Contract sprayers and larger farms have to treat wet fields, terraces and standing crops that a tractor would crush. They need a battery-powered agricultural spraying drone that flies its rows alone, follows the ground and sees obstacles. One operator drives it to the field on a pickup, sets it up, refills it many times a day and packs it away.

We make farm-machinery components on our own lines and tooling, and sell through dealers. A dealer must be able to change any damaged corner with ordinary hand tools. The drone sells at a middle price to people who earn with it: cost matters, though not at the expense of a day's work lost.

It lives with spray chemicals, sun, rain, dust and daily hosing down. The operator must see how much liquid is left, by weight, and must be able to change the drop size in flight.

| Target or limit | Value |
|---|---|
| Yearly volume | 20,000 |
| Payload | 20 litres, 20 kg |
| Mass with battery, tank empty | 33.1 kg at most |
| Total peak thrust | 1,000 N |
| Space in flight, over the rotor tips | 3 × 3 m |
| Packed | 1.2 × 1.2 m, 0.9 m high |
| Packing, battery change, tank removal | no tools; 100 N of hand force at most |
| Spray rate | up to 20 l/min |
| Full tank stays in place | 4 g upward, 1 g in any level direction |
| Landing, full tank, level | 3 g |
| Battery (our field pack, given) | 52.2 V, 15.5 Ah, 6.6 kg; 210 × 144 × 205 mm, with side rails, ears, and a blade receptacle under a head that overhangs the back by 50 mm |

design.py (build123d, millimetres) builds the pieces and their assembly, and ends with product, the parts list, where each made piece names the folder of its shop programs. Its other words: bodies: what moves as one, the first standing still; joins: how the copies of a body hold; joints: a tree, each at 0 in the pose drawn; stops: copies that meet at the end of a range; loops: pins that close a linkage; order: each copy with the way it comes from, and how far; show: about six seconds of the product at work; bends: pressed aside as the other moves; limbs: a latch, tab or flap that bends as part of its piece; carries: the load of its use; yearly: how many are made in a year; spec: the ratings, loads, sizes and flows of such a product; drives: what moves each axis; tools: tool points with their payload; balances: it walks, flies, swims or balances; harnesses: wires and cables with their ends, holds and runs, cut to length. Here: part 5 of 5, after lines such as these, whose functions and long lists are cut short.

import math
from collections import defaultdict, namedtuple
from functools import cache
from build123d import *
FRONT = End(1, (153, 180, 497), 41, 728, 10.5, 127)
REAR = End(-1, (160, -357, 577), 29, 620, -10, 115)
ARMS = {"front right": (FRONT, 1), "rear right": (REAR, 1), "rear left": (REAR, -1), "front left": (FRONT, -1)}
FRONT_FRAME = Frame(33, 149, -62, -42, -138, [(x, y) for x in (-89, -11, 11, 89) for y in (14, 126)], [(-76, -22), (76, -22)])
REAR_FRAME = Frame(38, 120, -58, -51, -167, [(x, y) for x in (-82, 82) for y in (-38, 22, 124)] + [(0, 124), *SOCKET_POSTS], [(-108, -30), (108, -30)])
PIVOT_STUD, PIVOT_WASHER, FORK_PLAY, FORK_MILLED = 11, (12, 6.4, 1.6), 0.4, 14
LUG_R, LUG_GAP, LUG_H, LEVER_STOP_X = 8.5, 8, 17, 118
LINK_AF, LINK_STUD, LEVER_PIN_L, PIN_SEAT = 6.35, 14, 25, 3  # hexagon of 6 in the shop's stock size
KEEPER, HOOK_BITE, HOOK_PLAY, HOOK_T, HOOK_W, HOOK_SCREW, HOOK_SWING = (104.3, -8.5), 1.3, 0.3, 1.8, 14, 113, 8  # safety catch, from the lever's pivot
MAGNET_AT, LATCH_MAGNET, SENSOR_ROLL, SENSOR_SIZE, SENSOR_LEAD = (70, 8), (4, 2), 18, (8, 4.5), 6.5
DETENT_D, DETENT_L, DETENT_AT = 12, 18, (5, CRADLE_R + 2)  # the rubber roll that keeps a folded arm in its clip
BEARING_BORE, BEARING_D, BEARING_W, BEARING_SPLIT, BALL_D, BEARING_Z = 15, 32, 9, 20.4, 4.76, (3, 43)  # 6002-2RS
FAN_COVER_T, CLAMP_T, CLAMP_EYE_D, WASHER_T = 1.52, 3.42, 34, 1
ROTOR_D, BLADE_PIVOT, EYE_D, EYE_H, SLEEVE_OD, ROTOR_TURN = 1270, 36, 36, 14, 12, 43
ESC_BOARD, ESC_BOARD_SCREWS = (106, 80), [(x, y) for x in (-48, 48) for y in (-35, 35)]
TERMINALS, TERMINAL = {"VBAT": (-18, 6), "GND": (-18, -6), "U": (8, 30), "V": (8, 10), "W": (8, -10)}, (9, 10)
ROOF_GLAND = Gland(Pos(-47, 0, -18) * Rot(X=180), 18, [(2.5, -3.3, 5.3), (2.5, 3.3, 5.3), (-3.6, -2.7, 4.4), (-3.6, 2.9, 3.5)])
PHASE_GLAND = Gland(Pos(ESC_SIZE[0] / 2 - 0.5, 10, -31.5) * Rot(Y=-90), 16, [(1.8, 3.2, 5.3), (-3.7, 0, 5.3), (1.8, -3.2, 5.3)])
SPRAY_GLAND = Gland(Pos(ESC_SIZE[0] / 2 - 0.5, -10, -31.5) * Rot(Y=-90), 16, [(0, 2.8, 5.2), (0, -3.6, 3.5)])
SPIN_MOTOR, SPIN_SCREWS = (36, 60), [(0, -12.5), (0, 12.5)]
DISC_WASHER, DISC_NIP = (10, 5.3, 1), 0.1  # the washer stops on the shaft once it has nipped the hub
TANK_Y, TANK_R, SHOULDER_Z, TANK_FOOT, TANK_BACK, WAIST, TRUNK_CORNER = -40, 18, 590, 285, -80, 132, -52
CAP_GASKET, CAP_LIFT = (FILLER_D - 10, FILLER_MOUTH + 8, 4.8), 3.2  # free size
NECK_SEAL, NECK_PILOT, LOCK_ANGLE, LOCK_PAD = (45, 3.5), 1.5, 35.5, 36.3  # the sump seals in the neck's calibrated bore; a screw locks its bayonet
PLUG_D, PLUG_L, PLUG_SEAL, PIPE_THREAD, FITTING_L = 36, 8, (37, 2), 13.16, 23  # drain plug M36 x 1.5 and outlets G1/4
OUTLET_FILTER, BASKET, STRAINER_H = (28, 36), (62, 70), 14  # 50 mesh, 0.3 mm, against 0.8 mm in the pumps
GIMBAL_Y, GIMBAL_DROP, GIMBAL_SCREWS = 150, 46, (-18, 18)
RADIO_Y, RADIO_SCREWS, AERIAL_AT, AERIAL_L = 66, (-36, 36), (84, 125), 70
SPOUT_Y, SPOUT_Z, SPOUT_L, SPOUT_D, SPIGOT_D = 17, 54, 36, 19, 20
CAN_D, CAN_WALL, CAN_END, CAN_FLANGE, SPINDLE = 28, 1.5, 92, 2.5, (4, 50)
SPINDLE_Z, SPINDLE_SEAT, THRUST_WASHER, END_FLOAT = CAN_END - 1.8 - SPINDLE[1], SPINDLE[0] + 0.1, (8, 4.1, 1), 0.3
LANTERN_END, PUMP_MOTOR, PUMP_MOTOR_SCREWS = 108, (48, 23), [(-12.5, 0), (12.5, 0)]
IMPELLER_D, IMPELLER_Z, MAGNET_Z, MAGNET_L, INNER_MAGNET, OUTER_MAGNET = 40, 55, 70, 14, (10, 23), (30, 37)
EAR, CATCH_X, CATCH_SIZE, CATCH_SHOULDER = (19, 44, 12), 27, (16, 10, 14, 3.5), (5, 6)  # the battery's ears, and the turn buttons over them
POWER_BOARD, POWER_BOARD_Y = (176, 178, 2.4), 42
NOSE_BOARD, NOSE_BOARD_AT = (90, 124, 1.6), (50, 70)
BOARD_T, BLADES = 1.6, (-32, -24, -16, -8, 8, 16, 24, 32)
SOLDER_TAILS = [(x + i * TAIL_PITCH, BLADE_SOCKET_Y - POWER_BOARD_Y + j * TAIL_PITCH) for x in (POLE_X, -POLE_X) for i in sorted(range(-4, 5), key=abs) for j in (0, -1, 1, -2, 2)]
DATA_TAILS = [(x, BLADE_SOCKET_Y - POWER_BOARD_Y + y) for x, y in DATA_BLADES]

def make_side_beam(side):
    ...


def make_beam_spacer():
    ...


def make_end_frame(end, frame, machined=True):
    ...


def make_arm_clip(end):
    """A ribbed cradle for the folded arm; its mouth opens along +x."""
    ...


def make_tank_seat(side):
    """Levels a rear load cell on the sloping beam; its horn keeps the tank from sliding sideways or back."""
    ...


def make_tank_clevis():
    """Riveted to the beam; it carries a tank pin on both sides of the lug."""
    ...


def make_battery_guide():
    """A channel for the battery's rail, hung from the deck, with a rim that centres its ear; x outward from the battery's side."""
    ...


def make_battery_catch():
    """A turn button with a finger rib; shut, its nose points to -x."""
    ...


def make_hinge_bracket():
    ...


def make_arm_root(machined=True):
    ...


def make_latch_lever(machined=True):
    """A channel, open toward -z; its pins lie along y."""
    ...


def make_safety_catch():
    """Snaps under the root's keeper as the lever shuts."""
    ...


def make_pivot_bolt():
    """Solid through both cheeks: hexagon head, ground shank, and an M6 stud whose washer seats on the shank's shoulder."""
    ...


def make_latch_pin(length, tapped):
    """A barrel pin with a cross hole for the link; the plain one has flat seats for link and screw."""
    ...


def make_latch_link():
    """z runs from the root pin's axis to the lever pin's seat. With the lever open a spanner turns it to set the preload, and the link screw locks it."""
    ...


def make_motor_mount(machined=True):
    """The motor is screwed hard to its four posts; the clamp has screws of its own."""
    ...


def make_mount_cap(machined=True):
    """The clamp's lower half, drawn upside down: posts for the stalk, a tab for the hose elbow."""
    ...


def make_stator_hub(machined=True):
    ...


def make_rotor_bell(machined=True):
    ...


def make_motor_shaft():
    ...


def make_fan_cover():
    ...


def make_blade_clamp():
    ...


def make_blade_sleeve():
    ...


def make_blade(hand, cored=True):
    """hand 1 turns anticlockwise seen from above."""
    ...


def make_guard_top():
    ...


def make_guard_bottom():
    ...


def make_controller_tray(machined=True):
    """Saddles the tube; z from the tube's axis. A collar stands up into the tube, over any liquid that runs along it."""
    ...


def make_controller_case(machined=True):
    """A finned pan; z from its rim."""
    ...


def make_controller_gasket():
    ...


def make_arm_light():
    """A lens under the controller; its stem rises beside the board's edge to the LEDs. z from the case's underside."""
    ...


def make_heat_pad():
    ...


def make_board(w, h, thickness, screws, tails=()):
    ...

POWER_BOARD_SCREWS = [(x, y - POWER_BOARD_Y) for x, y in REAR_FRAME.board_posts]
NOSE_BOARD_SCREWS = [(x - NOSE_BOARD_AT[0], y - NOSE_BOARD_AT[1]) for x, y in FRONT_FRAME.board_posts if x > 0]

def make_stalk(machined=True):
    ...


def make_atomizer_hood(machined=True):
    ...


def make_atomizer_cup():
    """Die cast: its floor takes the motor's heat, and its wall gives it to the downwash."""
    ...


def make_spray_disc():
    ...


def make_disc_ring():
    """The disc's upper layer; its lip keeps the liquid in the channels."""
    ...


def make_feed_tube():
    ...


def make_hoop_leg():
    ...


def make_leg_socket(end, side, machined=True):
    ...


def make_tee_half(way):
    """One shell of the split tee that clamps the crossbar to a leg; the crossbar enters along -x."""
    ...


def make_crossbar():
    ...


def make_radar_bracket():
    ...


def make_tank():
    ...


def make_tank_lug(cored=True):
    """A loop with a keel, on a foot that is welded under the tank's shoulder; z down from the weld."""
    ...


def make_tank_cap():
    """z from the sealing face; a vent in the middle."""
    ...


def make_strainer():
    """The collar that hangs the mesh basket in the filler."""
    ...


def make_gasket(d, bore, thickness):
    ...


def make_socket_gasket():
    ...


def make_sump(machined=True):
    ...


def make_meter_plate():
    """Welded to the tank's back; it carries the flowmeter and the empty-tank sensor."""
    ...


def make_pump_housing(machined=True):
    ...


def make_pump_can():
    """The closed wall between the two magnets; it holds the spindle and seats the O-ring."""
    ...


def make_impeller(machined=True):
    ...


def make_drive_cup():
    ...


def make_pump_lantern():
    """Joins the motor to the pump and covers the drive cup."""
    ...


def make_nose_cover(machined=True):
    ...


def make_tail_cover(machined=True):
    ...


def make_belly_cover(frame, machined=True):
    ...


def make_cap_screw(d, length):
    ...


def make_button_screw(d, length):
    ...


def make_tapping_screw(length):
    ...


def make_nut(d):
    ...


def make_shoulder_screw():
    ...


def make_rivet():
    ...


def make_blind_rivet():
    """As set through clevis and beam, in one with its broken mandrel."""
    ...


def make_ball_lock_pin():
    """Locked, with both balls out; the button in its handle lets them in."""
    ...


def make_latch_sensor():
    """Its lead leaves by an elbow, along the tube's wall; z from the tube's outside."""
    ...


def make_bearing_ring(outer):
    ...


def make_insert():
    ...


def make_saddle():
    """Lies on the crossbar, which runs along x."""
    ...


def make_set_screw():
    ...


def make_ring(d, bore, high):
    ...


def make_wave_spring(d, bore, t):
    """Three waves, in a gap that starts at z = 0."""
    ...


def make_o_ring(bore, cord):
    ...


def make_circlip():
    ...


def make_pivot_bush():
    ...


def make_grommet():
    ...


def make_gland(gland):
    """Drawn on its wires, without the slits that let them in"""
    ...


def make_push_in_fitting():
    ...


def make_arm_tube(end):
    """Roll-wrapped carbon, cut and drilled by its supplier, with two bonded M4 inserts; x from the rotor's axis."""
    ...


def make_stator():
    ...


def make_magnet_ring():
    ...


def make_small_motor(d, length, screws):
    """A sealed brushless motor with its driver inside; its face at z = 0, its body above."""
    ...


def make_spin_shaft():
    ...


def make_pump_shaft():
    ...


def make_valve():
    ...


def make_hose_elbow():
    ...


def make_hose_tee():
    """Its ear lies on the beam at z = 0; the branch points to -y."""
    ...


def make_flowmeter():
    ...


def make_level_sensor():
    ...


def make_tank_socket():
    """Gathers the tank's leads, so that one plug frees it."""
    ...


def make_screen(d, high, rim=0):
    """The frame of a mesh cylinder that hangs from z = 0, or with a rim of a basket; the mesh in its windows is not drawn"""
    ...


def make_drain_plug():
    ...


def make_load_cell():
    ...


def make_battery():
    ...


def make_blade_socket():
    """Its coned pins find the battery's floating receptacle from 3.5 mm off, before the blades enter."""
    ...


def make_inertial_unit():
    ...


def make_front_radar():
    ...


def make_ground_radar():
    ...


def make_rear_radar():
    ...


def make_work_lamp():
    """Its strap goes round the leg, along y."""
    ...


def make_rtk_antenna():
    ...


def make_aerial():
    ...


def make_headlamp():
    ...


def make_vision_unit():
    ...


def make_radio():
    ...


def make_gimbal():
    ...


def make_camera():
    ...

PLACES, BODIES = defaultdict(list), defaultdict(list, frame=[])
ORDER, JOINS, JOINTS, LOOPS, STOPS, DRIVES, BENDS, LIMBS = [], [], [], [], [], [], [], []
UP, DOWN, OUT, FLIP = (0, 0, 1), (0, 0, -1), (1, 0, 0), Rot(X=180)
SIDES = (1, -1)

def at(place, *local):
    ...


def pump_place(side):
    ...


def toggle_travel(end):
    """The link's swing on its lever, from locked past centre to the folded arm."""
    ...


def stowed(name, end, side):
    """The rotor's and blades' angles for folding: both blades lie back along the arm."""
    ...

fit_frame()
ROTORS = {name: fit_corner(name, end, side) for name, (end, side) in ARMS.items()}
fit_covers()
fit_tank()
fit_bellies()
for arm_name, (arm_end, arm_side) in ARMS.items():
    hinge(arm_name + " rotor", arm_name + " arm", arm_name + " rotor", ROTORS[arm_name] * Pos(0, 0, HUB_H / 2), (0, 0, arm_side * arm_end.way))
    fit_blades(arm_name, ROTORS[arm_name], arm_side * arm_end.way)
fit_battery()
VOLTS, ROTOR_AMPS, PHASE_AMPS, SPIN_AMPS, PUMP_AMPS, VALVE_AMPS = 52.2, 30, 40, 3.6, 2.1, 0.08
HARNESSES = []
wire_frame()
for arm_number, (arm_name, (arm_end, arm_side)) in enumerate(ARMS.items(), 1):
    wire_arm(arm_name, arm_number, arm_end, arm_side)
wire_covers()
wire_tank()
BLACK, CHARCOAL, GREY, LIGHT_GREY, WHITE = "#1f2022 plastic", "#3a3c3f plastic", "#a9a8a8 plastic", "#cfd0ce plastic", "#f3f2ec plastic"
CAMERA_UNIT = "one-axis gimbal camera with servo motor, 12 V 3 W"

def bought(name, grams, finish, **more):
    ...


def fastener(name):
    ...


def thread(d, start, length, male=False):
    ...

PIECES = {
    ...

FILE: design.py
    "RTK antenna": bought("RTK antenna with receiver, CAN, 12 V 1 W, gasketed foot", 45, LIGHT_GREY, threads=[thread(12, (0, 0, 0), -11, True)]),
    "Aerial": bought("rod antenna 2.4 and 5.8 GHz", 18, BLACK, threads=[thread(12, (0, 0, 0), -11, True)]),
    "Radio": bought("radio link module 12 V 6 W", 75, "aluminium", threads=[thread(3, (x, 0, 0), 8) for x in RADIO_SCREWS]),
    "Camera gimbal": bought(CAMERA_UNIT, 55, BLACK, threads=[thread(3, (x, 0, 0), -8) for x in GIMBAL_SCREWS]),
    "Camera": bought(CAMERA_UNIT, 45, BLACK),
    "Beam bolt": fastener("ISO4762 M6x65"),
    "Bracket screw": fastener("ISO4762 M6x16"),
    "Motor screw": fastener("ISO4762 M5x40"),
    "Clamp screw": fastener("ISO4762 M4x25"),
    "Leg screw": fastener("ISO4762 M4x40"),
    "Crossbar screw": fastener("ISO4762 M4x35"),
    "Cell bolt": fastener("ISO4762 M3x35"),
    "Hood bolt": fastener("ISO4762 M3x40"),
    "Cell screw": fastener("ISO4762 M3x16"),
    "Link screw": fastener("ISO4762 M4x12"),
    "Guide screw": fastener("ISO4762 M4x12"),
    "Stalk screw": fastener("ISO4762 M3x16"),
    "Valve screw": fastener("ISO4762 M3x10"),
    "Board screw": fastener("ISO4762 M3x8"),

    "Blade bolt": fastener("ISO7380 M8x35"),
    "Pivot washer": fastener("ISO7089 M6"),
    "Disc washer": fastener("ISO7089 M5"),
    "Frame screw": fastener("ISO7380 M4x10"),
    "Radar screw": fastener("ISO7380 M4x10"),
    "Tray screw": fastener("ISO7380 M4x8"),
    "Sump screw": fastener("ISO7380 M4x8"),
    "Terminal screw": fastener("ISO7380 M4x8"),
    "Socket screw": fastener("ISO7380 M3x12"),
    "Unit screw": fastener("ISO7380 M3x8"),
    "Set screw": fastener("ISO4026 M3x5"),
    "Short tapping screw": fastener("TAPPING 2.9x9.5"),
    "Tapping screw": fastener("TAPPING 2.9x13"),
    "Pump screw": fastener("TAPPING 2.9x19"),
    "Long tapping screw": fastener("TAPPING 2.9x25"),
    "Lock nut M3": fastener("ISO10511 M3"),
    "Lock nut M4": fastener("ISO10511 M4"),
    "Lock nut M5": fastener("ISO7040 M5"),
    "Lock nut M6": fastener("ISO7040 M6"),
    "Antenna nut": fastener("ISO4035 M12x1"),
}


def copies(piece, shape):
    return [place * shape for place in PLACES[piece]]


if __name__ == "__main__":
    assembly = Compound(children=[
        *copies("Rear frame", make_end_frame(REAR, REAR_FRAME)),  # Rear frame
        *copies("Front frame", make_end_frame(FRONT, FRONT_FRAME)),  # Front frame
        *copies("Right beam", make_side_beam(1)),  # Right beam
        *copies("Left beam", make_side_beam(-1)),  # Left beam
        *copies("Beam spacer", make_beam_spacer()),  # Beam spacer
        *copies("Hoop leg", make_hoop_leg()),  # Hoop leg
        *copies("Crossbar", make_crossbar()),  # Crossbar
        *copies("Tee shell", make_tee_half(-1)),  # Tee shell
        *copies("Tee cap", make_tee_half(1)),  # Tee cap
        *copies("Front right leg socket", make_leg_socket(FRONT, 1)),  # Front right leg socket
        *copies("Front left leg socket", make_leg_socket(FRONT, -1)),  # Front left leg socket
        *copies("Rear right leg socket", make_leg_socket(REAR, 1)),  # Rear right leg socket
        *copies("Rear left leg socket", make_leg_socket(REAR, -1)),  # Rear left leg socket
        *copies("Radar bracket", make_radar_bracket()),  # Radar bracket
        *copies("Right tank seat", make_tank_seat(1)),  # Right tank seat
        *copies("Left tank seat", make_tank_seat(-1)),  # Left tank seat
        *copies("Tank clevis", make_tank_clevis()),  # Tank clevis
        *copies("Battery guide", make_battery_guide()),  # Battery guide
        *copies("Battery catch", make_battery_catch()),  # Battery catch
        *copies("Front arm clip", make_arm_clip(FRONT)),  # Front arm clip
        *copies("Rear arm clip", make_arm_clip(REAR)),  # Rear arm clip
        *copies("Hinge bracket", make_hinge_bracket()),  # Hinge bracket
        *copies("Arm root", make_arm_root()),  # Arm root
        *copies("Latch lever", make_latch_lever()),  # Latch lever
        *copies("Safety catch", make_safety_catch()),  # Safety catch
        *copies("Latch link", make_latch_link()),  # Latch link
        *copies("Root pin", make_latch_pin(LUG_H, True)),  # Root pin
        *copies("Lever pin", make_latch_pin(LEVER_PIN_L, False)),  # Lever pin
        *copies("Pivot bolt", make_pivot_bolt()),  # Pivot bolt
        *copies("Motor mount", make_motor_mount()),  # Motor mount
        *copies("Mount cap", make_mount_cap()),  # Mount cap
        *copies("Stator hub", make_stator_hub()),  # Stator hub
        *copies("Rotor bell", make_rotor_bell()),  # Rotor bell
        *copies("Motor shaft", make_motor_shaft()),  # Motor shaft
        *copies("Fan cover", make_fan_cover()),  # Fan cover
        *copies("Blade clamp", make_blade_clamp()),  # Blade clamp
        *copies("Blade sleeve", make_blade_sleeve()),  # Blade sleeve
        *copies("Blade CCW", make_blade(1)),  # Blade CCW
        *copies("Blade CW", make_blade(-1)),  # Blade CW
        *copies("Guard top", make_guard_top()),  # Guard top
        *copies("Guard bottom", make_guard_bottom()),  # Guard bottom
        *copies("Controller tray", make_controller_tray()),  # Controller tray
        *copies("Controller case", make_controller_case()),  # Controller case
        *copies("Controller gasket", make_controller_gasket()),  # Controller gasket
        *copies("Arm light", make_arm_light()),  # Arm light
        *copies("Heat pad", make_heat_pad()),  # Heat pad
        *copies("Controller board", make_board(*ESC_BOARD, BOARD_T, ESC_BOARD_SCREWS)),  # Controller board
        *copies("Power board", make_board(*POWER_BOARD, POWER_BOARD_SCREWS, SOLDER_TAILS + DATA_TAILS)),  # Power board
        *copies("Flight board", make_board(*NOSE_BOARD, NOSE_BOARD_SCREWS)),  # Flight board
        *copies("Spray board", make_board(*NOSE_BOARD, NOSE_BOARD_SCREWS)),  # Spray board
        *copies("Stalk", make_stalk()),  # Stalk
        *copies("Atomizer hood", make_atomizer_hood()),  # Atomizer hood
        *copies("Atomizer cup", make_atomizer_cup()),  # Atomizer cup
        *copies("Spray disc", make_spray_disc()),  # Spray disc
        *copies("Disc ring", make_disc_ring()),  # Disc ring
        *copies("Feed tube", make_feed_tube()),  # Feed tube
        *copies("Tank", make_tank()),  # Tank
        *copies("Tank lug", make_tank_lug()),  # Tank lug
        *copies("Tank cap", make_tank_cap()),  # Tank cap
        *copies("Strainer", make_strainer()),  # Strainer
        *copies("Cap gasket", make_gasket(*CAP_GASKET)),  # Cap gasket
        *copies("Socket gasket", make_socket_gasket()),  # Socket gasket
        *copies("Sump", make_sump()),  # Sump
        *copies("Meter plate", make_meter_plate()),  # Meter plate
        *copies("Pump housing", make_pump_housing()),  # Pump housing
        *copies("Pump can", make_pump_can()),  # Pump can
        *copies("Impeller", make_impeller()),  # Impeller
        *copies("Drive cup", make_drive_cup()),  # Drive cup
        *copies("Pump lantern", make_pump_lantern()),  # Pump lantern
        *copies("Nose cover", make_nose_cover()),  # Nose cover
        *copies("Nose belly", make_belly_cover(FRONT_FRAME)),  # Nose belly
        *copies("Tail cover", make_tail_cover()),  # Tail cover
        *copies("Tail belly", make_belly_cover(REAR_FRAME)),  # Tail belly
        *copies("Front tube", make_arm_tube(FRONT)),  # Front tube
        *copies("Rear tube", make_arm_tube(REAR)),  # Rear tube
        *copies("Stator", make_stator()),  # Stator
        *copies("Magnet ring", make_magnet_ring()),  # Magnet ring
        *copies("Bearing outer ring", make_bearing_ring(outer=True)),  # Bearing outer ring
        *copies("Bearing inner ring", make_bearing_ring(outer=False)),  # Bearing inner ring
        *copies("Wave washer", make_wave_spring(20, BEARING_BORE + 0.3, 0.3)),  # Wave washer
        *copies("Circlip", make_circlip()),  # Circlip
        *copies("Blade washer", make_ring(EYE_D - 6, SLEEVE_OD, WASHER_T)),  # Blade washer
        *copies("Blade wave washer", make_wave_spring(EYE_D - 6, SLEEVE_OD + 0.5, 0.4)),  # Blade wave washer
        *copies("Catch wave washer", make_wave_spring(9, CATCH_SHOULDER[0] + 0.3, 0.12)),  # Catch wave washer
        *copies("Catch insert", make_insert()),  # Catch insert
        *copies("Catch screw", make_shoulder_screw()),  # Catch screw
        *copies("Saddle washer", make_saddle()),  # Saddle washer
        *copies("Pivot bush", make_pivot_bush()),  # Pivot bush
        *copies("Latch sensor", make_latch_sensor()),  # Latch sensor
        *copies("Latch magnet", make_ring(LATCH_MAGNET[0], 0, LATCH_MAGNET[1])),  # Latch magnet
        *copies("Root rivet", make_rivet()),  # Root rivet
        *copies("Clip bumper", make_ring(DETENT_D, 0, DETENT_L)),  # Clip bumper
        *copies("Grommet", make_grommet()),  # Grommet
        *copies("Roof gland", make_gland(ROOF_GLAND)),  # Roof gland
        *copies("Phase gland", make_gland(PHASE_GLAND)),  # Phase gland
        *copies("Spray gland", make_gland(SPRAY_GLAND)),  # Spray gland
        *copies("Power terminal", make_ring(TERMINAL[0], 4, TERMINAL[1])),  # Power terminal
        *copies("Atomizer motor", make_small_motor(*SPIN_MOTOR, SPIN_SCREWS)),  # Atomizer motor
        *copies("Atomizer shaft", make_spin_shaft()),  # Atomizer shaft
        *copies("Cup seal", make_o_ring(50, 2)),  # Cup seal
        *copies("Valve", make_valve()),  # Valve
        *copies("Hose elbow", make_hose_elbow()),  # Hose elbow
        *copies("Hose tee", make_hose_tee()),  # Hose tee
        *copies("Flowmeter", make_flowmeter()),  # Flowmeter
        *copies("Level sensor", make_level_sensor()),  # Level sensor
        *copies("Tank socket", make_tank_socket()),  # Tank socket
        *copies("Outlet filter", make_screen(*OUTLET_FILTER)),  # Outlet filter
        *copies("Strainer basket", make_screen(*BASKET, rim=1.5)),  # Strainer basket
        *copies("Drain plug", make_drain_plug()),  # Drain plug
        *copies("Plug seal", make_o_ring(*PLUG_SEAL)),  # Plug seal
        *copies("Neck seal", make_o_ring(*NECK_SEAL)),  # Neck seal
        *copies("Pump fitting", make_push_in_fitting()),  # Pump fitting
        *copies("Pump motor", make_small_motor(*PUMP_MOTOR, PUMP_MOTOR_SCREWS)),  # Pump motor
        *copies("Pump shaft", make_pump_shaft()),  # Pump shaft
        *copies("Impeller magnet", make_ring(*INNER_MAGNET[::-1], MAGNET_L)),  # Impeller magnet
        *copies("Drive magnet", make_ring(*OUTER_MAGNET[::-1], MAGNET_L)),  # Drive magnet
        *copies("Spindle", make_ring(SPINDLE[0], 0, SPINDLE[1])),  # Spindle
        *copies("Thrust washer", make_ring(*THRUST_WASHER)),  # Thrust washer
        *copies("Pump seal", make_o_ring(42.5, 2)),  # Pump seal
        *copies("Load cell", make_load_cell()),  # Load cell
        *copies("Tank pin", make_ball_lock_pin()),  # Tank pin
        *copies("Clevis rivet", make_blind_rivet()),  # Clevis rivet
        *copies("Battery", make_battery()),  # Battery
        *copies("Battery socket", make_blade_socket()),  # Battery socket
        *copies("Inertial unit", make_inertial_unit()),  # Inertial unit
        *copies("Front radar", make_front_radar()),  # Front radar
        *copies("Ground radar", make_ground_radar()),  # Ground radar
        *copies("Rear radar", make_rear_radar()),  # Rear radar
        *copies("Work lamp", make_work_lamp()),  # Work lamp
        *copies("Headlamp", make_headlamp()),  # Headlamp
        *copies("Vision unit", make_vision_unit()),  # Vision unit
        *copies("RTK antenna", make_rtk_antenna()),  # RTK antenna
        *copies("Aerial", make_aerial()),  # Aerial
        *copies("Radio", make_radio()),  # Radio
        *copies("Camera gimbal", make_gimbal()),  # Camera gimbal
        *copies("Camera", make_camera()),  # Camera
        *copies("Beam bolt", make_cap_screw(6, 65)),  # Beam bolt
        *copies("Bracket screw", make_cap_screw(6, 16)),  # Bracket screw
        *copies("Motor screw", make_cap_screw(5, 40)),  # Motor screw
        *copies("Clamp screw", make_cap_screw(4, 25)),  # Clamp screw
        *copies("Leg screw", make_cap_screw(4, 40)),  # Leg screw
        *copies("Crossbar screw", make_cap_screw(4, 35)),  # Crossbar screw
        *copies("Cell bolt", make_cap_screw(3, 35)),  # Cell bolt
        *copies("Hood bolt", make_cap_screw(3, 40)),  # Hood bolt
        *copies("Cell screw", make_cap_screw(3, 16)),  # Cell screw
        *copies("Link screw", make_cap_screw(4, 12)),  # Link screw
        *copies("Guide screw", make_cap_screw(4, 12)),  # Guide screw
        *copies("Stalk screw", make_cap_screw(3, 16)),  # Stalk screw
        *copies("Valve screw", make_cap_screw(3, 10)),  # Valve screw
        *copies("Board screw", make_cap_screw(3, 8)),  # Board screw
        *copies("Blade bolt", make_button_screw(8, 35)),  # Blade bolt
        *copies("Pivot washer", make_ring(*PIVOT_WASHER)),  # Pivot washer
        *copies("Disc washer", make_ring(*DISC_WASHER)),  # Disc washer
        *copies("Frame screw", make_button_screw(4, 10)),  # Frame screw
        *copies("Radar screw", make_button_screw(4, 10)),  # Radar screw
        *copies("Tray screw", make_button_screw(4, 8)),  # Tray screw
        *copies("Sump screw", make_button_screw(4, 8)),  # Sump screw
        *copies("Terminal screw", make_button_screw(4, 8)),  # Terminal screw
        *copies("Socket screw", make_button_screw(3, 12)),  # Socket screw
        *copies("Unit screw", make_button_screw(3, 8)),  # Unit screw
        *copies("Set screw", make_set_screw()),  # Set screw
        *copies("Short tapping screw", make_tapping_screw(9.5)),  # Short tapping screw
        *copies("Tapping screw", make_tapping_screw(13)),  # Tapping screw
        *copies("Pump screw", make_tapping_screw(19)),  # Pump screw
        *copies("Long tapping screw", make_tapping_screw(25)),  # Long tapping screw
        *copies("Lock nut M3", make_nut(3)),  # Lock nut M3
        *copies("Lock nut M4", make_nut(4)),  # Lock nut M4
        *copies("Lock nut M5", make_nut(5)),  # Lock nut M5
        *copies("Lock nut M6", make_nut(6)),  # Lock nut M6
        *copies("Antenna nut", make_nut(12)),  # Antenna nut
    ])

SPIN_UP = {f"{name} {part}": turns * 360 for name in ARMS for part, turns in (("rotor", 2), ("disc", 3))} | {"right pump": 1080, "left pump": 1080}
STOW = {joint: SPIN_UP.get(joint, 0) + angle for name, (end, side) in ARMS.items() for joint, angle in stowed(name, end, side).items()}
FOLD_ORDER = ("front right", "rear right", "front left", "rear left")  # one side at a time keeps the weight between the feet
product = {
    "name": "Folding four-rotor crop sprayer",
    "yearly": 20000,
    "pieces": PIECES,
    "bodies": dict(BODIES),
    "joins": JOINS,
    "joints": JOINTS,
    "loops": LOOPS,
    "stops": STOPS,
    "bends": BENDS,
    "limbs": LIMBS,
    "drives": DRIVES,
    "tools": [{"on": "Tank-1", "at": [0, 0, 520], "payload_kg": 20}],
    "carries": [{"on": ["Tank-1"], "newtons": 200}],
    "balances": True,
    "order": ORDER,
    # VBAT, 52.2 V, 140 A in hover: battery (its own switch and fuse cut every drive) > blade socket > power board > XT90 > each arm's supply > controller board.
    #   Rotor motors: the controller's bridge, 30 A in and 40 A a phase in hover, 75 A for seconds; sensorless, no brake. Atomizers: VSPIN, 5 A fuse, atomizer lead.
    #   Valves: VVALVE, 1 A fuse, valve lead. The charged pack gives 60 V: the controllers' chips bear 100 V and their capacitors 80 V; the fuses break 1500 A.
    # VPUMP_R and VPUMP_L, 52.2 V, a 2.5 A fuse each: power board > spray trunk > spray board > spray harness > tank socket > pump leads.
    # Three 12 V converters of 3 A and 75 V on the power board, each with its fuse and surge clamp; every outlet has a resettable fuse.
    #   +12V_FLY, 1.1 A, stays under the covers: RTK leads; by the flight trunk the flight board, radio and camera.
    #   +12V_NOSE, 1.9 A: by the spray trunk the spray board, flowmeter, level sensor and a headlamp; by the board link the other headlamp, front radar
    #   and vision unit, and through a diode the flight processor's second feed.
    #   +12V_TAIL, 1.7 A: rear radars and work lamp.
    # +3V3, made on each board: processors, load cells and latch sensors.
    # Each rotor has a throttle wire of its own, backed by the flight CAN bus; radars, vision unit, spray board and battery are on a second bus, AUX.
    # Both run at 500 kbit/s. The pilot's stop command comes by radio.
    "harnesses": HARNESSES,
    "show": [{"move": {f"{name} rotor": 180 for name in ARMS} | {"camera tilt": -60}, "seconds": 1}, {"move": SPIN_UP, "seconds": 3, "steady": True},
             {"move": STOW | {f"{name} catch": HOOK_SWING for name in ARMS}, "seconds": 1}, *[{"move": {f"{name} toggle": toggle_travel(ARMS[name][0])}, "seconds": 0.7} for name in FOLD_ORDER]],
    "spec": {"grams": 33100,
             "volts": VOLTS,
             "loads": [{"on": f"Stator hub-{n}", "newtons": 250, "way": UP} for n in (1, 2, 3, 4)]
                      + [{"on": f"{piece}-{n}", "newtons": 450, "way": pull} for piece, pull in (("Tank pin", UP), ("Tank lug", DOWN)) for n in (1, 2)]  # the full tank thrown upward at 4 g
                      + [{"in": "Tank-1", "bar": 0.1}],  # the tank is vented: the head of its liquid at 2 g
             "flows": [{"of": "water", "in": [0, TANK_Y, TANK_FOOT], "out": at(pump_place(side), SPOUT_L - 3, SPOUT_Y, SPOUT_Z)} for side in SIDES]},
}
